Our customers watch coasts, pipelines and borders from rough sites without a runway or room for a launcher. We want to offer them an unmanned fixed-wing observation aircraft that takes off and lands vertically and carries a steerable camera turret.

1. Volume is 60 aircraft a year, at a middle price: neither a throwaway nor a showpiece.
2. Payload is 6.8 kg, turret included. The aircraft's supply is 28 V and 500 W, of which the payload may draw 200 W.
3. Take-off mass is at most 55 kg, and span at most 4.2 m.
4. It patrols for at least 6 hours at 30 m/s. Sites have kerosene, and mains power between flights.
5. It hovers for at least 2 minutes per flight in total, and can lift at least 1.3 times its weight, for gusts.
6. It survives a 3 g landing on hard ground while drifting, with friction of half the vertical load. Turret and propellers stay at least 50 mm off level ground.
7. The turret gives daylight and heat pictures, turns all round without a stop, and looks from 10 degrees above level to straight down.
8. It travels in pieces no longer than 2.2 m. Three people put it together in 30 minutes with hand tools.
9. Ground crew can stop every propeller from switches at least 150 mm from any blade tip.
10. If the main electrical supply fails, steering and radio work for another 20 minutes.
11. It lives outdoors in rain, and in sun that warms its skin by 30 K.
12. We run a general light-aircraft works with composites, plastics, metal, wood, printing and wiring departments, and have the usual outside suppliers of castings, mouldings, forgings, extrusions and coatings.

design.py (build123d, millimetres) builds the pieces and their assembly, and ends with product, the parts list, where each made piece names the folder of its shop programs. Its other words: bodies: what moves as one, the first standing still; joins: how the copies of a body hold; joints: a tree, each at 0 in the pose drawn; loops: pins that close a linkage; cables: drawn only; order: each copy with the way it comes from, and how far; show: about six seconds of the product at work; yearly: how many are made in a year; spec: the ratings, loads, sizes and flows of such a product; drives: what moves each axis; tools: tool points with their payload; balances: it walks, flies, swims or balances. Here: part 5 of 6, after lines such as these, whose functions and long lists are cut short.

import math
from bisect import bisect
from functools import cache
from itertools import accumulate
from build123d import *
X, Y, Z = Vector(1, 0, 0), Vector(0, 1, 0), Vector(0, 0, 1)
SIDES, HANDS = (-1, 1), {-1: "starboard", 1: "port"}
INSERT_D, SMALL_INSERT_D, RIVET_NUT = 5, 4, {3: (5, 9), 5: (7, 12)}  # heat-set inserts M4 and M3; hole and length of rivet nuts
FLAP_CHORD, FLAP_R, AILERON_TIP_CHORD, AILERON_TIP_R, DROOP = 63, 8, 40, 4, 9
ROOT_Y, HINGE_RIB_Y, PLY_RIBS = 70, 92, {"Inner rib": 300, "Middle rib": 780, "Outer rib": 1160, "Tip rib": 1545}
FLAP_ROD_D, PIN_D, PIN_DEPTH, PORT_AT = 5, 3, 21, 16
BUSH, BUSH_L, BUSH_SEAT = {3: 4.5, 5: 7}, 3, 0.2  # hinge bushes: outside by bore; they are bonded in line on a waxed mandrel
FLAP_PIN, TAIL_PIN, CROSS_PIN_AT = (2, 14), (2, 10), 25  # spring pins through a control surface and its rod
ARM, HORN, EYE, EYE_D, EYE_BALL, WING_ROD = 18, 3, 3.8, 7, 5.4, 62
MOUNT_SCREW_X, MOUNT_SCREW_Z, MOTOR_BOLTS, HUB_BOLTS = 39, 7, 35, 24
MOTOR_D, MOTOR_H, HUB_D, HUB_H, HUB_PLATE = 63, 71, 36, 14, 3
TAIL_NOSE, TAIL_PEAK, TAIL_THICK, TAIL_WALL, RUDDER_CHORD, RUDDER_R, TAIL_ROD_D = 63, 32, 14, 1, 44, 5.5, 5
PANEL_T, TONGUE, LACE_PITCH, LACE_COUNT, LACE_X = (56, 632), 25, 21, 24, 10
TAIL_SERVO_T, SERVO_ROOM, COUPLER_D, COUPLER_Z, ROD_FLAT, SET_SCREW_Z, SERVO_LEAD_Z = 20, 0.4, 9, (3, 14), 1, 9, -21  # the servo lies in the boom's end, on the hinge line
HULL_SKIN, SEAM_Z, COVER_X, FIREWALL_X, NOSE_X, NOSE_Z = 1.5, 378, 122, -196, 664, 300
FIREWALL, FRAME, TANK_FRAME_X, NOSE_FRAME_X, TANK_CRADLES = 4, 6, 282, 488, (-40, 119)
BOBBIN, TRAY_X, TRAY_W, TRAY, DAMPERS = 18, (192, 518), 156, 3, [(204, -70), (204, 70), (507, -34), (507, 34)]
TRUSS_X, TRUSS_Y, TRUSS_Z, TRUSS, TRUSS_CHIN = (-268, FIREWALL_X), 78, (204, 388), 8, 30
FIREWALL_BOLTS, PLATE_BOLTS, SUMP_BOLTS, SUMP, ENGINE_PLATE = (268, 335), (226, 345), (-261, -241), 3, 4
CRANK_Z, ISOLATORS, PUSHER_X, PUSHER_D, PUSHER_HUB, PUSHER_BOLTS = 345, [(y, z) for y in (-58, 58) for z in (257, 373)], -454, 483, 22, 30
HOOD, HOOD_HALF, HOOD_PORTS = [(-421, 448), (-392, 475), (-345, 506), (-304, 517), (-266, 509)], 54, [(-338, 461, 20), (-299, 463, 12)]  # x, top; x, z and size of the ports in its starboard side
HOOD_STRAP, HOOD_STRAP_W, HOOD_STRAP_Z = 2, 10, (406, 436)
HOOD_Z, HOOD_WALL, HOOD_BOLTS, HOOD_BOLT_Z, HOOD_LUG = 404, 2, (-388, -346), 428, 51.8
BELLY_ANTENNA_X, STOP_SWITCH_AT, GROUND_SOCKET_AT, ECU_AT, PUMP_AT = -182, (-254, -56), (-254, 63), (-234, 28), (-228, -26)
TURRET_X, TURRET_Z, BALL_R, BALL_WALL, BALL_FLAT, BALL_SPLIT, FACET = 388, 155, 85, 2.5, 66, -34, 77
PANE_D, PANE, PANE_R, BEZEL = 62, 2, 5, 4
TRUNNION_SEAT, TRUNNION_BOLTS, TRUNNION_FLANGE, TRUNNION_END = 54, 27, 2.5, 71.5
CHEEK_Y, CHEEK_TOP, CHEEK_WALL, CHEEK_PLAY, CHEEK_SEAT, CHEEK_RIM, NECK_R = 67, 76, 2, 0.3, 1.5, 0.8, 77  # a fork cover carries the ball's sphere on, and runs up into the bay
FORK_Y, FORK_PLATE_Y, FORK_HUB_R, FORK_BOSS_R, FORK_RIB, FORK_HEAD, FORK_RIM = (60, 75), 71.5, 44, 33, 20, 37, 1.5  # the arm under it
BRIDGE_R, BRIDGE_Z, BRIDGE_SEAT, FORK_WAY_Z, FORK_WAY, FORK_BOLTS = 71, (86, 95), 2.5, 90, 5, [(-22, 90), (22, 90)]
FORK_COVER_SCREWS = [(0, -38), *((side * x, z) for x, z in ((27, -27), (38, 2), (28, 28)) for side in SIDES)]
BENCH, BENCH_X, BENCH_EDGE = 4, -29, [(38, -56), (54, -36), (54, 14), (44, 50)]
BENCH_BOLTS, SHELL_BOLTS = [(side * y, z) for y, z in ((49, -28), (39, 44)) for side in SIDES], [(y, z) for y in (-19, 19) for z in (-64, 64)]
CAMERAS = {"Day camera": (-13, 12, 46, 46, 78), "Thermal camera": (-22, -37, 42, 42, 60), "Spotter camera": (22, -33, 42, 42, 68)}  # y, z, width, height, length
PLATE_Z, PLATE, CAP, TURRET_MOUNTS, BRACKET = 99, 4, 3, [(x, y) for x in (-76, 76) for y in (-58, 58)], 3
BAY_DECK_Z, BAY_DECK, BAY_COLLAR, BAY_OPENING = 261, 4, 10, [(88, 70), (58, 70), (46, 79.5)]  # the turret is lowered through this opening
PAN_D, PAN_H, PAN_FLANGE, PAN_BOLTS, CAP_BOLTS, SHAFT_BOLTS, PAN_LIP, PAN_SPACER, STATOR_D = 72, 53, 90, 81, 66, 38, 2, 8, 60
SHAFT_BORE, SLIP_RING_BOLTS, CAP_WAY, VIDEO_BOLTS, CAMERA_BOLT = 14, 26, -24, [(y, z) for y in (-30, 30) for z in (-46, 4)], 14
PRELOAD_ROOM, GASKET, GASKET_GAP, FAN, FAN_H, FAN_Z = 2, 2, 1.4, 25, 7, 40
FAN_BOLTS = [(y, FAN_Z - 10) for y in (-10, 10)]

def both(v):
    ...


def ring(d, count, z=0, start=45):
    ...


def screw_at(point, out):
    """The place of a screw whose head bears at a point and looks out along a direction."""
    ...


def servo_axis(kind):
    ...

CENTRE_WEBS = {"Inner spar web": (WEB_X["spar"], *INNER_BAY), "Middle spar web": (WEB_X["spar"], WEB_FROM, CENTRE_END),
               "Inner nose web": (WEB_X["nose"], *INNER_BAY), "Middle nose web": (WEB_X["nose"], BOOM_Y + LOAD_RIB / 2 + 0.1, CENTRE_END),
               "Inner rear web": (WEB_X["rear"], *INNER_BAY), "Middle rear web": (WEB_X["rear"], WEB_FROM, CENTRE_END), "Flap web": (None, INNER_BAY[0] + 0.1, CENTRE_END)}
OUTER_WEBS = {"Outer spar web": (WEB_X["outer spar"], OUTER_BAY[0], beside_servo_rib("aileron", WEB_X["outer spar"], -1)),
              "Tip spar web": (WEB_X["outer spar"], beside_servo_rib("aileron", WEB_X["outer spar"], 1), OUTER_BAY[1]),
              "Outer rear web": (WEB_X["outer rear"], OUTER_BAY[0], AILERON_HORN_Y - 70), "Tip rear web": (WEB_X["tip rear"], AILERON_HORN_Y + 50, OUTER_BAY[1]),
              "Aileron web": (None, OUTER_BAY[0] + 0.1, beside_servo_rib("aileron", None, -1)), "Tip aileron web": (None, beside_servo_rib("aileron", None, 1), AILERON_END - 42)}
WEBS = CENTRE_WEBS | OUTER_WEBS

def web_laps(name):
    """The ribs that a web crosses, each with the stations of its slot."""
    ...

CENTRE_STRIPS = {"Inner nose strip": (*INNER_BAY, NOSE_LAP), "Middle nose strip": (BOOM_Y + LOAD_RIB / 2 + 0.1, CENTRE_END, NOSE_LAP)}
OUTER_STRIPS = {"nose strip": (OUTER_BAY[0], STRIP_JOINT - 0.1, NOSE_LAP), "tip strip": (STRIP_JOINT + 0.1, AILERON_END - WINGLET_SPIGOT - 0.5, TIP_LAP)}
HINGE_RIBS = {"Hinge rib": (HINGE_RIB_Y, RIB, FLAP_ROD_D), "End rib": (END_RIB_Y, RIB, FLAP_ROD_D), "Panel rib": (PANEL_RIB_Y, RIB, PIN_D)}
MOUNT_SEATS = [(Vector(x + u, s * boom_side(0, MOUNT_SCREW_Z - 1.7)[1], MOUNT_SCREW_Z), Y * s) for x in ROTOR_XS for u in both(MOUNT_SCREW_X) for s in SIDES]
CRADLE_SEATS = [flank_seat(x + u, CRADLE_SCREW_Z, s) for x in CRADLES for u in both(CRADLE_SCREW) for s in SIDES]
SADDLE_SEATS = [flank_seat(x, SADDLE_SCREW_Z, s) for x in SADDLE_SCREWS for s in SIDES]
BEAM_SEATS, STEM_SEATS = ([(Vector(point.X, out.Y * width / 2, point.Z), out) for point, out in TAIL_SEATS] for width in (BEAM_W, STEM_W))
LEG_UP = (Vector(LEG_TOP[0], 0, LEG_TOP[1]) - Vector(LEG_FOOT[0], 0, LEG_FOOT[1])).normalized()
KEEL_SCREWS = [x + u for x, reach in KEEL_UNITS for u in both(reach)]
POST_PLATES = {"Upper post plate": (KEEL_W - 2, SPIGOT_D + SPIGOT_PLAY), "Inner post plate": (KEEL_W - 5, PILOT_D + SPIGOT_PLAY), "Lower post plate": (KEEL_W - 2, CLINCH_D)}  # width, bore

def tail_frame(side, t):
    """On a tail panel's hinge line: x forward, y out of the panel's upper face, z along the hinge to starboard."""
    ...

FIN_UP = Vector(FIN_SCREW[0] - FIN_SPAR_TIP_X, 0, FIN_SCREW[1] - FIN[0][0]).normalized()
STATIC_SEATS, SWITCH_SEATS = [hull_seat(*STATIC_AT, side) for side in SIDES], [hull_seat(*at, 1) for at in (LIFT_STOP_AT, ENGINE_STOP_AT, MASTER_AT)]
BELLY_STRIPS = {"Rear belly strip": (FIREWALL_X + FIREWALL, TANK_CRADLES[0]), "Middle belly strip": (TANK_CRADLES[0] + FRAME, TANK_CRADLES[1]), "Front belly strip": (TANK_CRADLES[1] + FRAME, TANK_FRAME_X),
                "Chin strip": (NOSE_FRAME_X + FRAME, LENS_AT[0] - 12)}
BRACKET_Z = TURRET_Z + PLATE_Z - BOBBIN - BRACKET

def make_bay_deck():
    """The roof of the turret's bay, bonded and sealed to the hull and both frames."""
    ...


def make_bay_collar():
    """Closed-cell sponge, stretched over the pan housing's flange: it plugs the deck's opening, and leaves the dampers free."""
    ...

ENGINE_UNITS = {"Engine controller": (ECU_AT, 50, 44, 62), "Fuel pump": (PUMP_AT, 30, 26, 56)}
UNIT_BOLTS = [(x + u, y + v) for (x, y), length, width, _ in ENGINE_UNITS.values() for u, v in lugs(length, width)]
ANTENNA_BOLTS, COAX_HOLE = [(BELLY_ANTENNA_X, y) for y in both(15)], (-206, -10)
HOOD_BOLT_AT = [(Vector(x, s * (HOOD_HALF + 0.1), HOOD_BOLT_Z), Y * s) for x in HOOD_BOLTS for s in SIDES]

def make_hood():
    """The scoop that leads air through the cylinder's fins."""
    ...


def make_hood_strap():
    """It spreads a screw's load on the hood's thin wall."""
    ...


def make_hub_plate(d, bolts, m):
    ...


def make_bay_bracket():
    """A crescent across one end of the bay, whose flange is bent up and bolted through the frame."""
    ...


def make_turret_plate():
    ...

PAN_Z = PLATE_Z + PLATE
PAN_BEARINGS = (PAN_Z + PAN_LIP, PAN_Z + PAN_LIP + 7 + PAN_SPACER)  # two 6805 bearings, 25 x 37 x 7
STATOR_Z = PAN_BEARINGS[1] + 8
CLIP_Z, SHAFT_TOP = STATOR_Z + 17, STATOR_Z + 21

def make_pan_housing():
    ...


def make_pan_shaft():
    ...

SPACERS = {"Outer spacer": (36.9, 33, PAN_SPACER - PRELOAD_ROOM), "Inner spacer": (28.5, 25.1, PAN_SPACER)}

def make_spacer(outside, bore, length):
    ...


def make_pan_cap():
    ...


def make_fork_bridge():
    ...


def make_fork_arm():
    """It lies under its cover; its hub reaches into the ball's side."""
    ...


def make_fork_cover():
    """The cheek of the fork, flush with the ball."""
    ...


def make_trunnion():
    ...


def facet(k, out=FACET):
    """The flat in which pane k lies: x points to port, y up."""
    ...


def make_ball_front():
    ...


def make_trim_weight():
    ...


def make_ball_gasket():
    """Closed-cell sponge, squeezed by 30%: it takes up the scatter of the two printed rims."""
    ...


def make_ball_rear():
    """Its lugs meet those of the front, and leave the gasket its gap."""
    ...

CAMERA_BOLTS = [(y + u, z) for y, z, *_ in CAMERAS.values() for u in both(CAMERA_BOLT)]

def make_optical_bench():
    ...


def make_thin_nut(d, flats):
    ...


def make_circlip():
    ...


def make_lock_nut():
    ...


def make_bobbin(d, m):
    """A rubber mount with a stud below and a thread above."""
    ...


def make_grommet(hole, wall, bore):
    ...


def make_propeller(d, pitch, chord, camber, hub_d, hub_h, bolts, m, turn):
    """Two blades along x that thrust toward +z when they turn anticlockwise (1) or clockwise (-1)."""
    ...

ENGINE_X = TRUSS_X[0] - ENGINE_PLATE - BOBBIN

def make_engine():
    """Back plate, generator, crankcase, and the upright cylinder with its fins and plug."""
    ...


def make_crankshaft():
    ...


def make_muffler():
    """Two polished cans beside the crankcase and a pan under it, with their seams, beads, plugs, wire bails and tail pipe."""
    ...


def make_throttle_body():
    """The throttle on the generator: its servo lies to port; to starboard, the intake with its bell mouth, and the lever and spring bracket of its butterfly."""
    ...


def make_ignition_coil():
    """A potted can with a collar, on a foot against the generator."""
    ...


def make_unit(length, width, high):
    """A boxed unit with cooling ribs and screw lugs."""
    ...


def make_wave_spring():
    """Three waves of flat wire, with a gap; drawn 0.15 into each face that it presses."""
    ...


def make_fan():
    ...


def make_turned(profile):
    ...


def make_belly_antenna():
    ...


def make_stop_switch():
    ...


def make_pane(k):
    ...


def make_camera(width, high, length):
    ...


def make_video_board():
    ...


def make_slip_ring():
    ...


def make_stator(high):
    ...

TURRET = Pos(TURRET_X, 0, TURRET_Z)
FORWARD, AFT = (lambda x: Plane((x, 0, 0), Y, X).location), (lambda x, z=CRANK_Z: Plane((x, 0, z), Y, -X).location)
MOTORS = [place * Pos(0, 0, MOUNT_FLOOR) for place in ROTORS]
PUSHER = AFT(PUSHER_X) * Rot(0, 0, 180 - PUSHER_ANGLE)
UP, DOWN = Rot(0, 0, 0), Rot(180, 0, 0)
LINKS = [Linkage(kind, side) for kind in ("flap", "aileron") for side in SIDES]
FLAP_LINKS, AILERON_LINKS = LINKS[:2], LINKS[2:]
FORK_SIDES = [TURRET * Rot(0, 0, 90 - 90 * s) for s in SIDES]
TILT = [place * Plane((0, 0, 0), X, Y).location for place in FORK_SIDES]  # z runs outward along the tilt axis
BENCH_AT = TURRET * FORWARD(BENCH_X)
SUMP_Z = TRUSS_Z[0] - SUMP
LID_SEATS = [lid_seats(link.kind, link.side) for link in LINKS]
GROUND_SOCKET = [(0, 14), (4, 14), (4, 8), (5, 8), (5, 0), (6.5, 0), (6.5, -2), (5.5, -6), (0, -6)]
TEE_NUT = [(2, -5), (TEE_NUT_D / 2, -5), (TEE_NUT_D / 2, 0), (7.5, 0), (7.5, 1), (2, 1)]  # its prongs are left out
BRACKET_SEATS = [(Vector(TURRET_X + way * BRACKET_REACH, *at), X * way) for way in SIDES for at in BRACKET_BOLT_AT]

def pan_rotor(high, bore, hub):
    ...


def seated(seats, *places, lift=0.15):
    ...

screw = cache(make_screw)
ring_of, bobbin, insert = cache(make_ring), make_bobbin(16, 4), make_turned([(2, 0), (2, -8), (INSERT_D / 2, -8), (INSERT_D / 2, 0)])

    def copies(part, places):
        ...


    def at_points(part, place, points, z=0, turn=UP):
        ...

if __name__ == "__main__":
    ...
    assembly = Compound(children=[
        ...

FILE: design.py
        *copies(make_grommet(6, SUMP, 3.5), [Pos(*COAX_HOLE, SUMP_Z), TURRET * Pos(CAP_WAY, 0, PAN_Z + PAN_H)]),  # Plate grommet
        Pos(*ECU_AT, TRUSS_Z[0]) * make_unit(*ENGINE_UNITS["Engine controller"][1:]),  # Engine controller
        Pos(*PUMP_AT, TRUSS_Z[0]) * make_unit(*ENGINE_UNITS["Fuel pump"][1:]),  # Fuel pump
        *at_points(screw("ISO7380 M3x6"), Pos(), UNIT_BOLTS, TRUSS_Z[0] + 2.5),  # Unit screw
        *copies(make_stop_switch(), [Pos(*STOP_SWITCH_AT, SUMP_Z) * DOWN, *seated(SWITCH_SEATS[:2], lift=SUMP - HULL_SKIN - 0.15)]),  # Stop switch
        seated(SWITCH_SEATS[2:], lift=SUMP - HULL_SKIN - 0.15)[0] * make_stop_switch(),  # Master switch
        *copies(make_thin_nut(6, 8), [Pos(*STOP_SWITCH_AT, SUMP_Z) * DOWN, *seated(SWITCH_SEATS, lift=0.2)]),  # Switch nut
        Pos(*GROUND_SOCKET_AT, SUMP_Z) * make_turned(GROUND_SOCKET),  # Ground power socket
        Pos(*GROUND_SOCKET_AT, TRUSS_Z[0]) * make_thin_nut(10, 12),  # Socket nut
        Pos(BELLY_ANTENNA_X, 0, SUMP_Z) * make_belly_antenna(),  # Belly antenna
        *at_points(screw("ISO7380 M3x8"), Pos(), ANTENNA_BOLTS, SUMP_Z - 5, DOWN),  # Antenna screw
        *at_points(make_bobbin(20, 5), FORWARD(ENGINE_X), ISOLATORS),  # Engine isolator
        *at_points(screw("ISO4762 M5x10"), FORWARD(TRUSS_X[0]), ISOLATORS),  # Isolator screw
        make_engine(),  # Engine
        make_muffler(),  # Muffler
        make_throttle_body(),  # Throttle body
        make_ignition_coil(),  # Ignition coil
        PUSHER * make_crankshaft(),  # Crankshaft
        make_hood(),  # Cooling hood
        *copies(make_hood_strap(), [Plane(point, Z.cross(out), out).location for point, out in HOOD_BOLT_AT]),  # Hood strap
        *copies(screw("ISO7380 M4x10"), seated(HOOD_BOLT_AT, lift=HOOD_STRAP)),  # Hood screw
        PUSHER * Pos(0, 0, PUSHER_HUB) * DOWN * make_propeller(PUSHER_D, 560, 50, 0.02, 48, PUSHER_HUB, PUSHER_BOLTS, 5, -1),  # Pusher propeller
        PUSHER * Pos(0, 0, PUSHER_HUB) * make_hub_plate(46, PUSHER_BOLTS, 5),  # Pusher plate
        *at_points(screw("ISO4762 M5x35"), PUSHER, ring(PUSHER_BOLTS, 4), PUSHER_HUB + HUB_PLATE),  # Pusher screw

        *copies(make_bay_bracket(), [Pos(TURRET_X, 0, BRACKET_Z) * Rot(0, 0, a) for a in (180, 0)]),  # Bay bracket
        *copies(make_turned(TEE_NUT), seated(BRACKET_SEATS, lift=FRAME)),  # Tee nut
        *copies(screw("ISO4762 M4x10"), seated([(point, -out) for point, out in BRACKET_SEATS], lift=BRACKET)),  # Bracket screw
        Pos(TURRET_X, 0, BAY_DECK_Z) * make_bay_deck(),  # Bay deck
        TURRET * Pos(0, 0, PAN_Z) * make_bay_collar(),  # Bay collar
        *at_points(bobbin, TURRET, TURRET_MOUNTS, PLATE_Z - BOBBIN),  # Turret damper
        *at_points(make_lock_nut(), TURRET, TURRET_MOUNTS, BRACKET_Z - TURRET_Z, DOWN),  # Damper nut
        TURRET * Pos(0, 0, PLATE_Z) * make_turret_plate(),  # Turret plate
        *at_points(screw("ISO7380 M4x10"), TURRET, TURRET_MOUNTS, PAN_Z),  # Turret screw
        TURRET * Pos(0, 0, PAN_Z) * make_pan_housing(),  # Pan housing
        *at_points(screw("ISO4762 M4x8"), TURRET, ring(PAN_BOLTS, 4), PAN_Z + 4),  # Pan housing screw
        *copies(ring_of(37, 29.2, 7), [TURRET * Pos(0, 0, z) for z in PAN_BEARINGS]),  # Pan bearing outer
        *copies(ring_of(28.8, 25, 7), [TURRET * Pos(0, 0, z) for z in PAN_BEARINGS]),  # Pan bearing inner
        TURRET * Pos(0, 0, PAN_BEARINGS[0] + 7) * make_spacer(*SPACERS["Outer spacer"]),  # Outer spacer
        TURRET * Pos(0, 0, PAN_BEARINGS[0] + 7) * make_spacer(*SPACERS["Inner spacer"]),  # Inner spacer
        TURRET * Pos(0, 0, PAN_BEARINGS[1] - PRELOAD_ROOM / 2) * make_wave_spring(),  # Preload spring
        TURRET * Pos(0, 0, BRIDGE_Z[1]) * make_pan_shaft(),  # Pan shaft
        TURRET * Pos(0, 0, STATOR_Z) * make_stator(12),  # Pan stator
        TURRET * Pos(0, 0, STATOR_Z - 1) * make_turned(pan_rotor(13, 25, 28.5)),  # Pan rotor
        TURRET * Pos(0, 0, STATOR_Z + 12) * ring_of(STATOR_D, 42, 4),  # Pan encoder
        TURRET * Pos(0, 0, STATOR_Z + 12) * ring_of(41, 25.06, 5),  # Pan encoder ring
        TURRET * Pos(0, 0, CLIP_Z) * make_circlip(),  # Circlip
        TURRET * Pos(0, 0, PAN_Z + PAN_H) * make_pan_cap(),  # Pan cap
        *at_points(screw("ISO7380 M3x8"), TURRET, ring(CAP_BOLTS, 4), PAN_Z + PAN_H + CAP),  # Pan cap screw
        TURRET * Pos(0, 0, PAN_Z + PAN_H + CAP) * make_slip_ring(),  # Slip ring
        TURRET * Pos(0, 0, PAN_Z + PAN_H + CAP) * make_turned([(0, -18), (6.95, -18), (6.95, -0.1), (3, -0.1), (3, 19.9), (0, 19.9)]),  # Slip ring rotor
        *at_points(screw("ISO7380 M3x6"), TURRET, ring(SLIP_RING_BOLTS, 2, start=90), PAN_Z + PAN_H + CAP + 2.5),  # Slip ring screw
        TURRET * make_fork_bridge(),  # Fork bridge
        *at_points(screw("ISO4762 M3x12"), TURRET, ring(SHAFT_BOLTS, 4), BRIDGE_Z[0] + BRIDGE_SEAT, DOWN),  # Bridge screw
        *copies(make_fork_arm(), FORK_SIDES),  # Fork arm
        *copies(screw("TAPPING 2.9x19"), [place * screw_at((x, FORK_Y[0] + 8, z), Y) for place in FORK_SIDES for x, z in FORK_BOLTS]),  # Fork screw
        *copies(make_fork_cover(), FORK_SIDES),  # Fork cover
        *copies(screw("TAPPING 2.2x6.5"), [place * screw_at((x, FORK_PLATE_Y + CHEEK_SEAT, z), Y) for place in FORK_SIDES for x, z in FORK_COVER_SCREWS]),  # Fork cover screw
        *copies(ring_of(24, 18.3, 5), [place * Pos(0, 0, FORK_Y[0]) for place in TILT]),  # Tilt bearing outer
        *copies(ring_of(17.9, 15, 5), [place * Pos(0, 0, FORK_Y[0]) for place in TILT]),  # Tilt bearing inner
        TILT[1] * Pos(0, 0, FORK_Y[0] + 6.5) * make_stator(8),  # Tilt stator
        TILT[1] * Pos(0, 0, FORK_Y[0] + 5) * make_turned([(7.53, 0), (8.7, 0), (8.7, 2), (20.5, 2), (20.5, 9.5), (7.53, 9.5)]),  # Tilt rotor
        TILT[0] * Pos(0, 0, FORK_Y[0] + 6.5) * ring_of(STATOR_D, 42, 3),  # Tilt encoder
        TILT[0] * Pos(0, 0, FORK_Y[0] + 7) * ring_of(41, 15.06, 4),  # Tilt encoder ring
        *copies(make_trunnion(), [place * Pos(0, 0, TRUNNION_SEAT) for place in TILT]),  # Trunnion
        *copies(screw("TAPPING 2.2x9.5"), [place * Pos(at) for place in TILT for at in ring(TRUNNION_BOLTS, 4, TRUNNION_SEAT + TRUNNION_FLANGE)]),  # Trunnion screw
        TURRET * make_ball_front(),  # Ball front
        TURRET * make_ball_rear(),  # Ball rear
        TURRET * make_trim_weight(),  # Trim weight
        TURRET * FORWARD(BALL_SPLIT - GASKET) * make_ball_gasket(),  # Ball gasket
        *at_points(screw("TAPPING 2.9x13"), TURRET * FORWARD(BALL_SPLIT - 4), SHELL_BOLTS, 0, DOWN),  # Ball screw
        TURRET * facet(0, FACET - PANE - 0.1).location * make_pane(0),  # Round window
        TURRET * facet(1, FACET - PANE - 0.1).location * make_pane(1),  # Thermal window
        TURRET * facet(2, FACET - PANE - 0.1).location * make_pane(2),  # Side window
        BENCH_AT * make_optical_bench(),  # Optical bench
        *at_points(screw("TAPPING 2.9x13"), BENCH_AT, BENCH_BOLTS, 0, DOWN),  # Bench screw
        BENCH_AT * Pos(*CAMERAS["Day camera"][:2], BENCH) * make_camera(*CAMERAS["Day camera"][2:]),  # Day camera
        BENCH_AT * Pos(*CAMERAS["Thermal camera"][:2], BENCH) * make_camera(*CAMERAS["Thermal camera"][2:]),  # Thermal camera
        BENCH_AT * Pos(*CAMERAS["Spotter camera"][:2], BENCH) * make_camera(*CAMERAS["Spotter camera"][2:]),  # Spotter camera
        *at_points(screw("ISO7380 M3x8"), BENCH_AT, CAMERA_BOLTS, 0, DOWN),  # Camera screw
        BENCH_AT * make_video_board(),  # Video board
        *at_points(screw("ISO7380 M3x12"), BENCH_AT, VIDEO_BOLTS, -8.6, DOWN),  # Video board screw
        BENCH_AT * make_fan(),  # Ball fan
        *at_points(screw("ISO7380 M3x10"), BENCH_AT, FAN_BOLTS, -FAN_H, DOWN),  # Fan screw
    ])


# ======================================================================== Product
GREY, PALE, BLACK, BRIGHT = "#8b8f93 paint", "#cfd0cc paint", "black plastic", "aluminium"
AL, SHEET_AL, STRONG_AL, PLY = "aluminium 6061-T6", "aluminium 5052-H32", "aluminium 7075-T6", "plywood"
MADE = [  # material, finish, pieces
    ("PC", GREY, ["Starboard upper skin", "Port upper skin", "Starboard lower skin", "Port lower skin", "Inner flap", "Outer flap", "Ruddervator",
                  "Boom upper shell", "Boom lower shell", "Battery hatch", "Controller hatch", "Starboard hull", "Port hull", "Nose cover"]),
    ("PA12", GREY, ["Flap bridge", "Starboard flap lid", "Port flap lid", "Starboard aileron lid", "Port aileron lid", "Servo fairing", "Starboard winglet", "Port winglet", "Leg fairing",
                    "Starboard tail end", "Port tail end", "Starboard servo cover", "Port servo cover", "Apex", "Wing cover", "Lens boss", "Air scoop", "Belly panel", "Fin"]),
    ("PC", BLACK, ["Seam strip"]),
    ("foam", "black foam", ["Bay collar"]),
    ("foam", "#cfd0cc plastic", ["Ball gasket"]),
    ("aluminium A356", GREY, ["Cooling hood"]),
    ("PA12", PALE, ["Fork bridge", "Fork arm", "Fork cover", "Ball front", "Ball rear"]),
    ("PA12", BLACK, ["Boom cradle", "Leg block", "Pack stop", "Tail collar", "Foot", "Nose shelf", "Socket holder", "Cover bow", "Brow strip", *BELLY_STRIPS,
                     *(f"{hand.capitalize()} {name}" for hand in HANDS.values() for name in OUTER_STRIPS)]),
    (PLY, PLY, [*PLY_RIBS, *WEBS, "Boom former", "Tail former", "Rear tank cradle", "Front tank cradle"]),
    (PLY, "black paint", ["Tank frame", "Nose frame", "Bay deck"]),
    (SHEET_AL, BRIGHT, [*HINGE_RIBS, "Flap servo rib", "Aileron servo rib", "Firewall", "Avionics tray", "Rotor plate", "Pusher plate", "Pan cap", "Pintle plate", "Tail hinge", "Keel splice plate", "Hood strap"]),
    (SHEET_AL, "black anodised aluminium", ["Flap horn", "Aileron horn", "Engine plate", "Bay bracket", "Turret plate", "Optical bench", "Tray strip"]),
    (SHEET_AL, GREY, ["Centre upper skin", "Centre lower skin", "Engine truss", "Engine tray"]),
    (AL, BRIGHT, ["Centre spar", "Rear spar", "Drag pin", "Root rib", "Boom rib", "Boom post", "Lower post plate", "Pitot", "Pan shaft", "Outer spacer", "Inner spacer", "Trunnion"]),
    (AL, "black anodised aluminium", ["Keel", "Tail beam", "Motor mount", "Pan housing"]),
    (STRONG_AL, GREY, ["Leg", "Leg socket"]),
    ("aluminium 6063-T6", GREY, ["Stabiliser"]),
    ("aluminium 6063-T6", BRIGHT, list(CENTRE_STRIPS)),
    (STRONG_AL, BRIGHT, ["Outer spar", "Longeron", "Upper post plate", "Inner post plate", "Beam splice plate", "Fin spar"]),
    ("stainless steel 304", "stainless steel", ["Flap rod"]),
    (STRONG_AL, "hard anodised aluminium", ["Tail rod"]),
    ("brass C360", "brass", ["Trim weight"]),
    ("spruce", GREY, ["Aileron"]),
    ("PA6", "white plastic", ["Tank"]),
    ("FR4", "green plastic", ["Power board"]),
]
DARK_INSIDE = ["Boom upper shell", "Boom lower shell", "Starboard hull", "Port hull", "Cooling hood"]
# Machine screws in metal go in with medium thread locker; those that pass through polycarbonate, which the liquid crazes, and those undone in the field have a nylon patch instead.
# Polycarbonate is bonded with polyurethane; wood, nylon and metal with epoxy. Wing, booms and hull are bonded in jigs, on the pins of their bolt holes.
STANDARD = {
    "ISO4762 M2.5x5": ["Servo screw"], "ISO4762 M2.5x8": ["Arm pin", "Horn pin"], "ISO4762 M3x10": ["Fin screw"], "ISO4762 M3x12": ["Bridge screw"], "ISO4762 M4x8": ["Pan housing screw"], "ISO4762 M4x10": ["Bracket screw"],
    "ISO4762 M4x12": ["Motor screw", "Firewall screw", "Engine plate screw"], "ISO4762 M4x16": ["Longeron screw"], "ISO4762 M4x20": ["Wing cover screw"], "ISO4762 M5x10": ["Isolator screw"],
    "ISO4762 M5x35": ["Pusher screw"], "ISO4762 M6x16": ["Splice bolt"], "ISO4762 M6x30": ["Wing bolt"], "ISO4762 M6x110": ["Boom bolt"],
    "ISO7380 M3x6": ["Avionics screw", "Header screw", "Board screw", "Unit screw", "Slip ring screw", "Lid screw"],
    "ISO7380 M3x8": ["Mount screw", "Antenna screw", "Pan cap screw", "Camera screw", "Tail screw"], "ISO7380 M3x10": ["Keel screw", "Fan screw"], "ISO7380 M3x12": ["Video board screw"], "ISO7380 M4x8": ["Tray screw"],
    "ISO7380 M4x10": ["Hatch screw", "Nose cover screw", "Turret screw", "Hood screw"], "ISO7380 M4x12": ["Panel screw", "Engine tray screw"], "ISO7380 M4x25": ["Rotor screw"],
    "ISO7380 M5x25": ["Fairing screw"], "CLINCH M6": ["Post nut"],
    "TAPPING 2.2x6.5": ["Fork cover screw"], "ISO4026 M3x3": ["Coupler screw"], "TAPPING 2.2x9.5": ["Tail servo screw", "Servo cover screw", "Trunnion screw"], "TAPPING 2.2x13": ["Horn screw"],
    "TAPPING 2.9x9.5": ["Cradle screw", "Saddle screw"], "TAPPING 2.9x13": ["Ball screw", "Bench screw"], "TAPPING 2.9x19": ["Fork screw"],
    "ISO10511 M4": ["Damper nut"], "ISO7089 M4": ["Frame washer"], "INSERT M4x8": ["Insert"], "INSERT M3x6": ["Tail insert"], "ISO2338 3x24": ["Aileron pin"], "ISO2338 3x8": ["Pintle"], "STANDOFF M3x10": ["Standoff"],
    "BEARING 6805": ["Pan bearing outer", "Pan bearing inner"], "BEARING 6802": ["Tilt bearing outer", "Tilt bearing inner"],  # with rubber seals on both sides
}


def thread(m, start, way, length, male=False):
    return {"male": male, "d": m, "pitch": {2.5: 0.45, 3: 0.5, 4: 0.7, 5: 0.8, 6: 0.75, 10: 0.75}[m], "from": list(Vector(start)), "to": list(Vector(start) + way * length)}


def unit(name, grams, finish=BLACK, material="aluminium", threads=()):
    return {"bought": name, "grams": grams, "finish": finish, "material": material} | ({"threads": list(threads)} if threads else {})


def bobbin_unit(name, grams, m, material="rubber"):
    return unit(name, grams, "black rubber", material, [thread(m, (0, 0, 0), -Z, 10, True), thread(m, (0, 0, BOBBIN), -Z, 8)])


SERVO = "servo 15 mm, 8 V, 2.2 N m, CAN, steel spur gears 300:1, ball-bearing output, magnetic sensor, O-ring"
PUSHROD = "pushrod M3 with two ball ends of 2.5 bore, cut to length"
MOTOR = "brushless outrunner motor 63 mm, 50 V, 5.5 kW peak, 210 rpm/V, two shielded ball bearings, Hall sensor"
ENGINE = "heavy-fuel two-stroke engine 3 kW at 5500 rpm, with 28 V 500 W generator, muffler and throttle servo"
PAN_MOTOR, TILT_MOTOR = "frameless torque motor 60 x 12, 28 V, 0.4 N m", "frameless torque motor 60 x 8, 28 V, 0.25 N m"
PAN_ENCODER, TILT_ENCODER, SLIP_RING = "absolute magnetic ring encoder, bore 25, with motor driver", "absolute magnetic ring encoder, bore 15, with motor driver", "capsule slip ring, 18 ways of 2 A"
TOGGLE = unit("sealed locking toggle switch, 2 poles, 28 V 5 A each", 6, "chrome", "plastic", [thread(6, (0, 0, -3), Z, 8, True)])
CAMERA_THREADS = [thread(3, (u, 0, 0), Z, 8) for u in both(CAMERA_BOLT)]
BOUGHT = {
    "Servo": unit(SERVO, 40), "Servo coupler": unit(SERVO, 4, BRIGHT, threads=[thread(3, (0, ROD_FLAT - TAIL_ROD_D / 2 - 0.1, SET_SCREW_Z), -Y, 2.9)]),
    "Servo arm": unit(SERVO, 4, BRIGHT, threads=[thread(2.5, (0, ARM, -HORN / 2), Z, HORN)]),
    "Wing pushrod": unit(PUSHROD, 4, "stainless steel", "steel"), "Rod end ball": unit(PUSHROD, 0.4, "brass", "steel"),
    "Motor stator": unit(MOTOR, 470, threads=[thread(4, at, Z, 7.5) for at in ring(MOTOR_BOLTS, 4)]), "Motor bell": unit(MOTOR, 360, threads=[thread(4, at, -Z, 11) for at in ring(HUB_BOLTS, 4, MOTOR_H)]),
    "Anticlockwise rotor": unit("carbon propeller 23 x 10 in, CCW", 125, material="carbon fibre"), "Clockwise rotor": unit("carbon propeller 23 x 10 in, CW", 125, material="carbon fibre"),
    "Pusher propeller": unit("carbon pusher propeller 19 x 22 in", 150, material="carbon fibre"),
    "Motor controller": unit("brushless motor controller 12S 160 A, potted to IP67, CAN, with rotor parking", 190),
    "Lift contactor": unit("solid-state contactor 60 V 300 A, self-powered, with precharge, 28 V enable input and an in-flight latch set over CAN, potted to IP67", 110),
    "Arming socket": unit("sealed arming socket 300 A", 35, material="plastic"), "Arming plug": unit("arming plug 300 A with cap and finger ring", 25, material="plastic"),
    "Pack socket": unit("blind-mate battery socket, 2 poles of 300 A that float 1.5 mm", 30, material="plastic"),
    "Lift pack": unit("lithium-polymer battery pack 12S 44 V 8 Ah 45C, with 300 A fuse, protection board, thermistor, blind-mate plug, balance socket and lifting loop", 2650, "#26364d plastic", "plastic"),
    "Pack pad": unit("self-adhesive rubber strip 8 x 2", 7, "black rubber", "rubber EPDM"), "Cover gasket": unit("self-adhesive closed-cell sponge tape 8 x 1.5", 3, "black foam", "foam"),

    "Tank pad": unit("self-adhesive foam pad 60 x 50 x 12", 3, "black foam", "foam"),
    "Cradle pad": unit("self-adhesive foam strip 6 x 1.5", 0.2, "black foam", "foam"), "Pack strap": unit("hook-and-loop cinch strap 20 x 1.2", 8, "black fabric", "nylon webbing") | {"flexible": True},
    # Rivet nuts are drawn without their small head and the bulge that setting gives them
    "Small rivet nut": unit("blind rivet nut M3, small head", 0.9, "stainless steel", "stainless steel", [thread(3, (0, 0, 0), Z, RIVET_NUT[3][1])]),
    "Large rivet nut": unit("blind rivet nut M5, small head", 1.8, "stainless steel", "stainless steel", [thread(5, (0, 0, 0), Z, RIVET_NUT[5][1])]),
    "Nut plate": unit("bonded self-locking nut plate M3", 0.9, "stainless steel", "stainless steel", [thread(3, (0, 0, 0), -Z, 4)]),
    "Keel grommet": unit("grommet 28 x 2, bore 23", 1.5, "black rubber", "rubber EPDM"), "Signal grommet": unit("grommet 12 x 2, bore 9", 0.4, "black rubber", "rubber EPDM"),
    "Beam grommet": unit("grommet 12 x 1.5, bore 9", 0.4, "black rubber", "rubber EPDM"),
    "Loom grommet": unit("grommet 30 x 1, bore 25", 1.5, "black rubber", "rubber EPDM"), "Wing grommet": unit("grommet 12 x 1, bore 9", 0.4, "black rubber", "rubber EPDM"),
    "Access plug": unit("blind grommet 12 x 1.5", 0.7, "#8b8f93 plastic", "rubber EPDM"),
    "Tee nut": unit("pronged tee nut M4 x 6", 1.7, "stainless steel", "stainless steel", [thread(4, (0, 0, 1), -Z, 6)]),
    "Shell bush": unit("rubber collar bush 3 x 5 x 2.5", 0.05, "black rubber", "rubber EPDM"),
    **{name: unit(f"PTFE-lined bronze bush {d} x {BUSH[d]} x {BUSH_L}", grams, "brass", "phosphor bronze")
       for name, d, grams in (("Flap bush", FLAP_ROD_D, 0.45), ("Aileron bush", PIN_D, 0.2), ("Tail bush", TAIL_ROD_D, 0.45))},
    # Spring pins are drawn solid, at the size of their holes
    **{name: unit(f"spring pin ISO 8752 {d} x {length}", grams, "stainless steel", "stainless steel") for name, (d, length), grams in (("Flap pin", FLAP_PIN, 0.2), ("Tail pin", TAIL_PIN, 0.15))},
    "Boom connector": unit("sealed keyed locking connector pair, 6 poles of 5 A and one coaxial way", 16, material="plastic"),
    "Tail connector": unit("keyed blind-mate plug, 4 poles of 5 A and one coaxial way", 5, material="plastic"),
    "Tail socket": unit("keyed blind-mate socket, 4 poles of 5 A and one coaxial way, with an insert that floats 1 mm", 7, material="plastic"), "Panel connector": unit("keyed blind-mate connector, 4 poles, 5 A", 5, material="plastic"),
    "Stop switch": TOGGLE, "Master switch": TOGGLE, "Socket nut": unit("panel nut M10 x 0.75", 0.6, "chrome", "brass", [thread(10, (0, 0, 0), Z, 1.6)]),
    "Ground power socket": unit("sealed panel socket with cap, 2 poles, 28 V 15 A", 9, "chrome", "brass", [thread(10, (0, 0, 0), Z, 8, True)]),
    "Static port": unit("flush static port with hose barb", 1, BRIGHT),
    "Switch nut": unit("panel nut M6 x 0.75", 0.3, "chrome", "brass", [thread(6, (0, 0, 0), Z, 1.6)]),
    "Firewall grommet": unit("grommet 20 x 4, bore 13", 2, "black rubber", "rubber FKM"), "Plate grommet": unit("grommet 6 x 3, bore 3.5", 0.3, "black rubber", "rubber FKM"),
    "Cable sleeve": unit("nylon sleeve 5 x 0.7", 0.4, "white plastic", "PA6"),
    "Root sleeve": unit("nylon tube 14 x 1, 40 long", 1.8, "white plastic", "PA6"), "Boom sleeve": unit("nylon tube 14 x 1, 22 long", 1, "white plastic", "PA6"),
    "Wing whip": unit("S-band whip antenna with sealing foot", 12, material="plastic"), "Tail whip": unit("UHF whip antenna", 10, "white plastic", "plastic"),
    "Tail lamp": unit("LED position lamp 8 V 0.5 W", 4, "white plastic", "plastic"), "Satellite antenna": unit("GNSS dome antenna with sealing foot", 45, "white plastic", "plastic"),
    "Stub antenna": unit("transponder stub antenna with sealing foot", 25, material="plastic"), "Belly antenna": unit("C-band rod antenna with flange", 60, "#55585c plastic", "plastic"),
    "Nose camera": unit("forward camera 14 mm, 8 V", 8, "chrome"), "Tank bung": unit("expanding tank bung with feed, vent and fill nipples and level probe", 45, material="rubber NBR"),
    "Clunk": unit("weighted felt fuel pick-up 16 x 26, which shuts when it is uncovered", 22, "brass", "stainless steel"),
    "Header tank": unit("air-trap header tank 125 ml with a felt pick-up at its middle", 55, "white plastic", "PA6"),
    "Fuel coupling": unit("dry-break fuel coupling, right angle", 15, BRIGHT),
    "Tray damper": bobbin_unit("rubber mount 16 x 18, M4", 8, 4), "Turret damper": bobbin_unit("rubber mount 16 x 18, M4, stiff", 8, 4), "Engine isolator": bobbin_unit("silicone mount 20 x 18, M5", 15, 5, "silicone"),
    "Circlip": unit("circlip DIN 471 25 x 1.2", 2, "blackened steel", "spring steel") | {"flexible": True},
    "Autopilot": unit("autopilot 12 to 32 V 5 W with inertial sensors, compass, air data, GNSS receiver, UHF link and CAN", 240, "#b08d3c paint"),
    "Datalink radio": unit("video datalink radio and transponder 18 to 32 V 20 W, with a camera input that gives 8 V", 300),
    "Backup battery": unit("lithium backup battery 6S 22 V 1.6 Ah, with protection board, charger and thermistor", 260, "#26364d plastic", "plastic"),
    "Engine controller": unit("engine control unit with rectifier, ground power input, ignition and a close-to-stop input, 28 V 500 W", 380), "Fuel pump": unit("fuel pump with filter, 28 V 10 W", 150),
    "Engine": unit(ENGINE, 4200, "#2b2c2e paint", threads=[thread(5, (ENGINE_X, y, z), -X, 12) for y, z in ISOLATORS] + [thread(4, p - out * (HOOD_HALF + 0.1 - HOOD_LUG), -out, 9.5) for p, out in HOOD_BOLT_AT]),
    "Crankshaft": unit(ENGINE, 460, "blackened steel", "steel", [thread(5, at, -Z, 12) for at in ring(PUSHER_BOLTS, 4)]),
    "Muffler": unit(ENGINE, 1150, "stainless steel", "stainless steel"), "Throttle body": unit(ENGINE, 350, BRIGHT), "Ignition coil": unit(ENGINE, 90, "#66603f paint"),
    "Pan stator": unit(PAN_MOTOR, 95, "copper", "steel"), "Pan rotor": unit(PAN_MOTOR, 55, "steel", "steel"), "Tilt stator": unit(TILT_MOTOR, 65, "copper", "steel"), "Tilt rotor": unit(TILT_MOTOR, 45, "steel", "steel"),
    "Pan encoder": unit(PAN_ENCODER, 12, "green plastic", "FR4"), "Pan encoder ring": unit(PAN_ENCODER, 18, "steel", "steel"),
    "Tilt encoder": unit(TILT_ENCODER, 9, "green plastic", "FR4"), "Tilt encoder ring": unit(TILT_ENCODER, 18, "steel", "steel"),
    "Slip ring": unit(SLIP_RING, 14, material="plastic"), "Slip ring rotor": unit(SLIP_RING, 6, material="plastic"),
    "Preload spring": unit("wave spring for a 37 mm bearing, 150 N, free height 3.5", 0.7, "stainless steel", "spring steel") | {"flexible": True},
    "Round window": unit("coated glass window 62 x 2", 15, "#14161c plastic", "glass"), "Side window": unit("coated optical window 48 x 65 x 2", 12, "#14161c plastic", "glass"),
    "Thermal window": unit("hard-coated germanium window 48 x 56 x 2, for 8 to 14 um", 22, "#14161c plastic", "germanium"),
    "Day camera": unit("18x zoom block camera 12 V 3 W", 170, threads=CAMERA_THREADS), "Thermal camera": unit("uncooled long-wave infrared camera 640 x 512 with 35 mm lens, 12 V 2 W", 150, threads=CAMERA_THREADS),
    "Spotter camera": unit("spotter camera with fixed 50 mm lens, 12 V 2 W", 150, threads=CAMERA_THREADS), "Ball fan": unit("fan 25 x 7, 12 V 0.5 W", 6, material="plastic"),
    "Video board": unit("video processor with gyros, 28 V 8 W, with a 12 V 1.5 A converter for the cameras", 70, "green plastic", "FR4"),
}


def c(name, *numbers):
    """The names of copies of one piece."""
    return [f"{name}-{n}" for n in numbers or (1,)]


def share(name, k, count):
    """The kth share of a piece's copies, counted from 0."""
    return c(name, *range(k * count + 1, (k + 1) * count + 1))


def joined(how, these, those):
    return [[a, b, how] for a in these for b in those]


def one(*names):
    return [f"{name}-1" for name in names]


def each(k, *names):
    return [f"{name}-{k + 1}" for name in names]


def put(copies, way=None, travel=60):
    return {"put": copies} | ({"from": [round(v, 6) for v in way], "travel": travel} if way else {})


def singly(copies, way, travel=60):
    return [put([name], way, travel) for name in copies]


def group(name, *steps):
    return {"group": name, "steps": list(steps)}


def hinge(name, on, place, limits=None):
    return {"name": name, "type": "hinge", "on": on, "moves": name, "at": list(place.position), "axis": list(place.z_axis.direction)} | ({"range": list(limits)} if limits else {})


def servo(n):
    return each(n, "Servo", "Servo arm")


bodies, joins, joints, loops, drives, order = {"frame": []}, [], [], [], [], []

TRAVEL = {"flap": (-5, 30), "aileron": (-20, 20), "ruddervator": (-25, 25)}
for n, link in enumerate(LINKS):
    k, name = n % 2, link.name
    bodies[name] = each(n, "Horn pin") + each(2 * n + 1, "Rod end ball") + {"flap": each(k, "Outer flap", "Inner flap", "Flap rod", "Flap horn", "Horn screw") + share("Flap pin", k, 4),
                                                                            "aileron": each(k, "Aileron", "Aileron horn", "Pintle plate", "Pintle") + share("Aileron pin", k, 2)}[link.kind]
    bodies[f"{name} servo"], bodies[f"{name} pushrod"] = each(n, "Servo arm", "Arm pin") + each(2 * n, "Rod end ball"), each(n, "Wing pushrod")
    joints += [hinge(name, "frame", link.frame, TRAVEL[link.kind]), hinge(f"{name} servo", "frame", link.frame * Pos(*servo_axis(link.kind))),
               hinge(f"{name} pushrod", f"{name} servo", link.rod * Pos(WING_ROD, 0))]
    loops.append({"between": [f"{name} pushrod", name], "at": list(link.rod.position), "axis": list(link.axis)})
    drives.append({"joint": name, "by": servo(n), "rated": 1.5, "peak": 2.2, "speed": 400})


def servo_rib_group(n, rib):
    link = LINKS[n]
    return group(f"{link.name} rib", put([rib]), put(servo(n), link.free), put(share("Servo screw", n, 2), link.free, 30))


def pushrod_steps(n):
    link = LINKS[n]
    return [put(bodies[f"{link.name} pushrod"] + share("Rod end ball", n, 2), link.up), put(each(n, "Arm pin", "Horn pin"), link.free, 12)]


def seat_steps(names, seats):
    return [put([name], normal, 25) for name, (_, normal) in zip(names, seats)]


def nut_plate_steps(n):
    return [put([name], -normal, 8) for name, (_, normal) in zip(share("Nut plate", n, 4), LID_SEATS[n])]


def lid_steps(n):
    return [put(one(f"{LINKS[n].name.capitalize()} lid"), Z), *seat_steps(share("Lid screw", n, 4), LID_SEATS[n])]


def web_joins(k, names, skins, spar):
    return [join for name in names for join in joined("glue", each(k, name), skins + spar * ("spar" in name) + each(k, *web_laps(name)))]


# ---- Centre wing: skins, spar and webs make a closed box of four cells.
CENTRE_SKINS, CENTRE_RIBS = one("Centre upper skin", "Centre lower skin"), ["Root rib", "Hinge rib", "Inner rib", "Boom rib", "Flap servo rib", "Middle rib", "End rib"]
joins += joined("glue", CENTRE_SKINS[:1], CENTRE_SKINS[1:] + one("Wing whip")) + joined("glue", one("Centre spar"), one("Cable sleeve"))
threading, hinging = [], []
for k, s in enumerate(SIDES):
    link, bush, pins = FLAP_LINKS[k], share("Flap bush", k, 4), share("Flap pin", k, 4)
    joins += joined("glue", each(k, *CENTRE_RIBS), one("Centre spar", "Rear spar") + CENTRE_SKINS) + joined("glue", each(k, "Flap bridge"), CENTRE_SKINS + each(k, "Flap web") + bush[1:3])
    joins += web_joins(k, CENTRE_WEBS, CENTRE_SKINS, one("Centre spar")) + joined("glue", each(k, "Hinge rib"), bush[:1]) + joined("glue", each(k, "End rib"), bush[3:])
    joins += joined("press", each(k, "Flap rod", "Inner flap"), pins[:2]) + joined("press", each(k, "Flap rod", "Outer flap"), pins[2:])
    joins += joined("glue", each(k, "Outer flap"), each(k, "Flap horn")) + joined("glue", share("Nut plate", k, 4), CENTRE_SKINS[:1])
    joins += joined("glue", each(k, *CENTRE_STRIPS), CENTRE_SKINS) + joined("glue", each(k, "Root rib"), each(k, "Root sleeve")) + joined("glue", each(k, "Boom rib"), each(k, "Boom sleeve"))
    joins += joined("glue", each(k, "End rib"), each(k, "Panel connector")) + joined("glue", each(k, "Panel rib"), each(k + 2, "Panel connector"))
    order += [servo_rib_group(k, f"Flap servo rib-{k + 1}"), group(f"{link.name}", put(each(k, "Outer flap")), put(each(k, "Flap horn"), link.free), put(each(k, "Horn screw"), link.free, 30)),
              group(f"{link.name} bridge", put(each(k, "Flap bridge")), put(bush[1:2], link.free, 10), put(bush[2:3], -link.free, 10))]
    threading += [put([f"@{link.name} rib" if rib == "Flap servo rib" else f"{rib}-{k + 1}"], Y * s, 1000) for rib in CENTRE_RIBS]
    threading += [put(each(k, "Panel connector"), -Y * s, 20), put(each(k, "Root sleeve", "Boom sleeve"), -Y * s, 45), put(bush[::3], -link.free, 10), put(each(k, *list(CENTRE_WEBS)[:2]), -Z)]
    hinging += [put(each(k, "Inner flap"), -X, 100), put([f"@{link.name}"], -X, 100), put(each(k, "Flap rod"), -link.free, 900), put(pins, (link.frame * Rot(0, 0, DROOP)).y_axis.direction, 25),
                *pushrod_steps(k), *lid_steps(k)]
order.append(group("centre top", put(CENTRE_SKINS[:1]), *nut_plate_steps(0), *nut_plate_steps(1)))
order.append(group("centre bottom", put(CENTRE_SKINS[1:]), put(one("Loom grommet") + c("Wing grommet", 1, 2), -Z)))
order.append(group("centre wing", put(one("Centre spar")), *threading, put(one("Cable sleeve"), X), put(one("Rear spar"), Y, 2000), *(put(each(k, *list(CENTRE_WEBS)[2:]), -Z) for k in (0, 1)),
                   put(["@centre bottom"], -Z), put(each(0, *CENTRE_STRIPS) + each(1, *CENTRE_STRIPS), Z), *singly([f"@{link.name} bridge" for link in FLAP_LINKS], Z), put(["@centre top"], Z), *hinging, put(one("Wing whip"), Z)))

# ---- Outer wings
for k, s in enumerate(SIDES):
    link, hand = AILERON_LINKS[k], HANDS[s].capitalize()
    skins, winglet, ribs = one(f"{hand} upper skin", f"{hand} lower skin"), one(f"{hand} winglet"), each(k, "Panel rib", "Outer rib", "Aileron servo rib", "Tip rib")
    joins += joined("glue", ribs, skins + each(k, "Outer spar")) + joined("glue", skins, winglet) + joined("glue", skins[:1], skins[1:] + share("Nut plate", k + 2, 4)) + joined("glue", skins[1:], each(k, "Servo fairing"))
    joins += joined("glue", each(k, "Drag pin"), ribs[:2]) + joined("glue", each(k, "Aileron"), each(k, "Aileron horn", "Pintle plate") + share("Aileron pin", k, 2)) + joined("press", each(k, "Pintle plate"), each(k, "Pintle"))
    bush, strips = share("Aileron bush", k, 3), one(*(f"{hand} {name}" for name in OUTER_STRIPS))
    joins += joined("glue", strips, skins) + web_joins(k, OUTER_WEBS, skins, each(k, "Outer spar")) + [[a, b, "glue"] for a, b in zip(bush, ribs[::2] + winglet)]
    order += [group(f"{HANDS[s]} winglet", put(winglet), put(bush[2:], link.free, 10)), servo_rib_group(k + 2, ribs[2]),
              group(f"{HANDS[s]} top", put(skins[:1]), *nut_plate_steps(k + 2)), group(f"{HANDS[s]} pintle", put(each(k, "Pintle plate")), put(each(k, "Pintle"), link.free, 12)),
              group(link.name, put(each(k, "Aileron")), put(each(k, "Aileron horn"), link.up), put([f"@{HANDS[s]} pintle"], link.up),
                    put(each(2 * k, "Aileron pin"), link.free, 30), put(each(2 * k + 1, "Aileron pin"), -link.free, 30)),
              group(f"{HANDS[s]} wing", put(each(k, "Outer spar")), *singly([*ribs[:2], f"@{link.name} rib", ribs[3]], Y * s, 700), put(each(k + 2, "Panel connector"), Y * s, 20),
                    put(each(k, "Drag pin"), -Y * s, 400), put(bush[:2], -link.free, 10), put(each(k, *OUTER_WEBS), -Z), {"put": [f"@{link.name}"], "path": [list(-link.free * 5), list(-X * 80)]},
                    put([f"@{HANDS[s]} winglet"], -link.free, 100), put(skins[1:], -Z), *singly(strips, Z), put([f"@{HANDS[s]} top"], Z), *pushrod_steps(k + 2), *lid_steps(k + 2), put(each(k, "Servo fairing"), -Z))]

# ---- Booms and lift rotors. Each rotor gives 120 N in hover at 5700 rpm and 3.4 N m, and 195 N at 7300 rpm and 5.6 N m.
ROTOR_NAMES = ["starboard rear rotor", "starboard front rotor", "port rear rotor", "port front rotor"]
PROPELLERS = ["Clockwise rotor-1", "Anticlockwise rotor-1", "Anticlockwise rotor-2", "Clockwise rotor-2"]
for n, name in enumerate(ROTOR_NAMES):
    bodies[name] = each(n, "Motor bell", "Rotor plate") + [PROPELLERS[n]] + share("Rotor screw", n, 4)
    joints.append(hinge(name, "frame", MOTORS[n]))
    drives.append({"joint": name, "by": each(n, "Motor stator", "Motor bell"), "rated": 4, "peak": 7, "speed": 43800})
for k, s in enumerate(SIDES):
    keel, beam, upper, lower = ([name] for name in each(k, "Keel", "Tail beam", "Boom upper shell", "Boom lower shell"))
    under, grommets, hand = share("Boom cradle", k, 2) + share("Boom former", k, 2) + each(k, "Leg block"), each(k, "Signal grommet", "Beam grommet"), HANDS[s]
    joins += joined("glue", under, keel + lower) + joined("glue", upper, lower) + joined("glue", each(k, "Tail former", "Tail collar"), beam + upper + lower) + joined("glue", share("Seam strip", k, 2), upper + lower)
    joins += joined("glue", keel, share("Pack stop", k, 4) + share("Motor mount", k, 2) + share("Keel splice plate", k, 2) + share("Pack pad", k, 2) + each(k, "Boom connector"))
    joins += joined("glue", keel, [name for plate in POST_PLATES for name in share(plate, k, 2)]) + [[a, b, "glue"] for a, b in zip(share("Boom post", k, 2), share("Upper post plate", k, 2))]
    joins += joined("glue", beam, share("Beam splice plate", k, 2) + each(k, "Socket holder")) + joined("glue", each(k, "Socket holder"), each(k, "Tail socket"))
    joins += joined("glue", each(k, "Leg"), each(k, "Leg socket", "Foot")) + joined("glue", each(k, "Leg socket"), each(k, "Leg fairing"))
    joins += joined("glue", each(k, "Controller hatch"), each(k, "Air scoop")) + joined("press", each(k, "Arming socket"), each(k, "Arming plug"))
    joins += joined("crimp", share("Small rivet nut", k, len(KEEL_SCREWS)) + share("Large rivet nut", k, 2), keel) + joined("tie", share("Pack strap", k, 2), each(k, "Lift pack") + keel)
    joins += [[a, b, "press"] for a, b in zip(share("Insert", k, 4) + share("Post nut", k, 2), share("Pack stop", k, 4) + share("Lower post plate", k, 2))]
    order += [group(f"{hand} tail socket", put(each(k, "Socket holder")), put(each(k, "Tail socket"), -X)),
              group(f"{hand} tail beam", put(beam), *singly(share("Beam splice plate", k, 2), X, 100), put(grommets[1:], -Z), put([f"@{hand} tail socket"], -X, 140)),
              *(group(f"post nut {n}", put(c("Lower post plate", n)), put(c("Post nut", n), -Z, 10)) for n in (2 * k + 1, 2 * k + 2)),
              group(f"{hand} upper shell", put(upper), *(put([name], -out, 6) for name, (_, out) in zip(share("Shell bush", k, 8), MOUNT_SEATS))),
              group(f"{hand} leg", put(each(k, "Leg fairing")), put(each(k, "Leg socket"), LEG_UP, 130), put(each(k, "Leg"), -LEG_UP, 100), put(each(k, "Foot"), -LEG_UP)),
              group(f"{hand} boom", put(keel), *singly(share("Inner post plate", k, 2)[::-1], X, 800), *singly(share("Keel splice plate", k, 2)[::-1], -X, 100),
                    put(share("Small rivet nut", k, len(KEEL_SCREWS)) + share("Keel grommet", k, 2) + grommets[:1], Z), put(share("Large rivet nut", k, 2), -Z),
                    put(share("Motor mount", k, 2), Z), put([f"@{hand} tail beam"], Z), put(share("Splice bolt", k, 2), Z),
                    put(share("Upper post plate", k, 2), Z), put(share("Boom post", k, 2), Z), *singly([f"@post nut {n}" for n in (2 * k + 1, 2 * k + 2)], -Z),
                    *(put(each(n, "Motor stator", "Motor bell"), Z) for n in (2 * k, 2 * k + 1)), put(share("Motor screw", k, 8), -Z),
                    put(share("Motor controller", k, 2) + each(k, "Lift contactor", "Arming socket", "Pack socket", "Boom connector"), Z), put(share("Keel screw", k, len(KEEL_SCREWS)), Z),
                    put(share("Pack stop", k, 4), Z), put(share("Insert", k, 4), Z),
                    put(share("Pack pad", k, 2), Z), put(under, -Z), *singly(each(k, "Tail former", "Tail collar"), -X, 140), put(lower, -Z), *seat_steps(share("Cradle screw", k, 8), CRADLE_SEATS),
                    put(share("Seam strip", k, 2), Z), put([f"@{hand} upper shell"], Z, 120), *seat_steps(share("Mount screw", k, 8), MOUNT_SEATS), put(share("Access plug", k, 2), Z),
                    put(each(k, "Controller hatch"), Z), put(each(k, "Air scoop"), Z), put(share("Hatch screw", 2 * k + 1, 2), Z),
                    put([f"@{hand} leg"], -LEG_UP), put(share("Fairing screw", k, 2), -Z), *seat_steps(share("Saddle screw", k, 4), SADDLE_SEATS))]

# ---- Tail. Each ruddervator is turned directly by a 2.2 N m servo in the boom's end, through its hinge rod.
joins += joined("glue", one("Apex"), c("Stabiliser", 1, 2) + one("Tail whip"))
tail = [put(one("Apex")), put(one("Tail whip"), Z)]
for k, s in enumerate(SIDES):
    name, end, bush, pins = f"{HANDS[s]} ruddervator", one(f"{HANDS[s].capitalize()} tail end"), share("Tail bush", k, 3), share("Tail pin", k, 2)
    frame, drive = tail_frame(s, PANEL_T[0]), each(k + len(LINKS), "Servo") + each(k, "Servo coupler")
    aft, over, down = -frame.x_axis.direction, frame.y_axis.direction, -frame.z_axis.direction * s
    bodies[name] = each(k, "Ruddervator", "Tail rod", "Servo coupler", "Coupler screw") + pins
    joints.append(hinge(name, "frame", frame, TRAVEL["ruddervator"]))
    drives.append({"joint": name, "by": drive, "rated": 1.5, "peak": 2.2, "speed": 400})
    joins += joined("glue", end, each(k, "Stabiliser", "Tail lamp", "Tail connector")) + joined("press", each(k, "Tail rod", "Ruddervator"), pins)
    joins += joined("glue", each(k, "Stabiliser"), each(k, "Tail hinge")) + joined("press", end, share("Tail insert", k, 4)) + [[a, b, "glue"] for a, b in zip(bush, end + each(k, "Tail hinge") + one("Apex"))]
    joins += joined("glue", each(k, "Fin"), each(k, "Fin spar"))
    order += [group(f"{HANDS[s]} fin", put(each(k, "Fin")), put(each(k, "Fin spar"), FIN_UP, 280)), group(f"{HANDS[s]} tail end", put(end), put(bush[:1], -down, 10))]
    tail += [put(each(k, "Stabiliser"), down), put(each(k, "Tail hinge"), aft), put(bush[1:], down, 10), put(each(k, "Ruddervator"), aft), put(each(k, "Tail rod"), down, 640), put(pins, over, 20),
             put([f"@{HANDS[s]} tail end"], down, 100), *seat_steps(share("Tail insert", k, 4), STEM_SEATS), put(each(k, "Tail connector"), X), put(drive, down, 80), put(share("Tail servo screw", k, 2), down),
             put(each(k, "Coupler screw"), -over, 20), put(one(f"{HANDS[s].capitalize()} servo cover"), Y * s), put(share("Servo cover screw", k, 2), Y * s, 30), put(each(k, "Tail lamp"), Z),
             put([f"@{HANDS[s]} fin"], -FIN_UP), put(each(k, "Fin screw"), Y * s, 30)]
order.append(group("tail", *tail))

# ---- Turret: two direct drives. The wave spring loads the pan bearings while their outer rings are bonded. The fork covers go on, bedded on sealant, once it hangs in its bay.
PANES = one("Round window", "Thermal window", "Side window")
BALL = PANES + one("Ball front", "Ball rear", "Ball gasket", "Trim weight", "Optical bench", *CAMERAS, "Video board", "Ball fan", "Tilt rotor", "Tilt encoder ring")
bodies["turret pan"] = (one("Pan shaft", "Inner spacer", "Pan rotor", "Pan encoder ring", "Circlip", "Slip ring rotor", "Fork bridge", "Tilt stator", "Tilt encoder") + share("Bridge screw", 0, 4) + share("Fork screw", 0, 4)
                        + share("Fork cover screw", 0, 14) + [name for k in (0, 1) for name in each(k, "Pan bearing inner", "Fork arm", "Fork cover", "Tilt bearing outer")])
bodies["turret tilt"] = (BALL + [name for k in (0, 1) for name in each(k, "Fan screw", "Trunnion", "Tilt bearing inner")] + share("Trunnion screw", 0, 8) + share("Ball screw", 0, 4) + share("Bench screw", 0, 4)
                         + share("Camera screw", 0, 6) + share("Video board screw", 0, 4))
joints += [hinge("turret pan", "frame", TURRET * Pos(0, 0, PAN_BEARINGS[1])), hinge("turret tilt", "turret pan", TURRET * Rot(90, 0, 0), (-90, 20))]
drives += [{"joint": "turret pan", "by": one("Pan stator", "Pan rotor"), "rated": 0.4, "peak": 1.0, "speed": 150}, {"joint": "turret tilt", "by": one("Tilt stator", "Tilt rotor"), "rated": 0.25, "peak": 0.6, "speed": 150}]
joins += joined("glue", one("Pan housing"), c("Pan bearing outer", 1, 2)) + joined("press", one("Pan shaft"), c("Pan bearing inner", 1, 2)) + joined("glue", one("Pan housing"), one("Pan stator", "Pan encoder"))
joins += joined("glue", one("Turret plate"), one("Bay collar"))
joins += joined("glue", one("Pan shaft"), one("Pan rotor", "Pan encoder ring", "Slip ring rotor")) + joined("snap", one("Pan shaft"), one("Circlip")) + joined("glue", one("Ball front"), PANES + one("Ball gasket", "Trim weight"))
arms, cheeks = [], []
for k, (s, fixed, moving) in enumerate(((-1, "Tilt encoder", "Tilt encoder ring"), (1, "Tilt stator", "Tilt rotor"))):
    joins += joined("glue", each(k, "Fork arm"), each(k, "Tilt bearing outer") + one(fixed)) + joined("press", each(k, "Trunnion"), each(k, "Tilt bearing inner")) + joined("glue", each(k, "Trunnion"), one(moving))
    arms += [put(each(k, "Trunnion"), Y * s), put(share("Trunnion screw", k, 4), Y * s), put(each(k, "Tilt bearing outer", "Tilt bearing inner"), Y * s), put(each(k, "Fork arm"), Y * s),
             put(one(fixed, moving), Y * s)]
    cheeks += [put(each(k, "Fork cover"), Y * s), put(share("Fork cover screw", k, 7), Y * s)]
order += [
    group("pan drive", put(one("Pan housing")), put(each(0, "Pan bearing outer", "Pan bearing inner"), Z), *singly(one("Outer spacer", "Inner spacer", "Preload spring"), Z), put(each(1, "Pan bearing outer", "Pan bearing inner"), Z),
          put(one("Pan shaft"), -Z, 80), put(one("Pan stator", "Pan rotor"), Z), put(one("Pan encoder", "Pan encoder ring"), Z), put(one("Circlip"), Z), put(one("Pan cap"), Z), put(c("Plate grommet", 2), Z), put(share("Pan cap screw", 0, 4), Z),
          put(one("Slip ring", "Slip ring rotor"), Z), put(c("Slip ring screw", 1, 2), Z), put(one("Turret plate"), -Z), put(share("Pan housing screw", 0, 4), Z, 80), put(one("Bay collar"), Z, 100),
          put(one("Fork bridge"), -Z), put(share("Bridge screw", 0, 4), -Z)),
    group("cameras", put(one("Optical bench")), put(one(*CAMERAS), X), put(share("Camera screw", 0, 6), -X), put(one("Video board"), -X), put(share("Video board screw", 0, 4), -X),
          put(one("Ball fan"), -X), put(c("Fan screw", 1, 2), -X)),
    group("turret", put(one("Ball front")), *(put([name], facet(k).z_dir, 20) for k, name in enumerate(PANES)), {"put": one("Trim weight"), "path": [[0, 0, -30], [-100, 0, 0]]},
          put(["@cameras"], -X, 120), put(share("Bench screw", 0, 4), -X),
          put(one("Ball gasket"), -X), put(one("Ball rear"), -X), put(share("Ball screw", 0, 4), -X), *arms, put(["@pan drive"], Z), put(c("Fork screw", 1, 2), -Y), put(c("Fork screw", 3, 4), Y))]

# ---- Engine. The pusher turns anticlockwise, seen from behind, and gives 55 N at 33 m/s. A hand-held starter starts it on the ground.
bodies["pusher"] = one("Crankshaft", "Pusher propeller", "Pusher plate") + share("Pusher screw", 0, 4)
joints.append(hinge("pusher", "frame", AFT(PUSHER_X + 50)))
drives.append({"joint": "pusher", "by": one("Engine", "Crankshaft"), "rated": 5.2, "peak": 5.2, "speed": 33000})
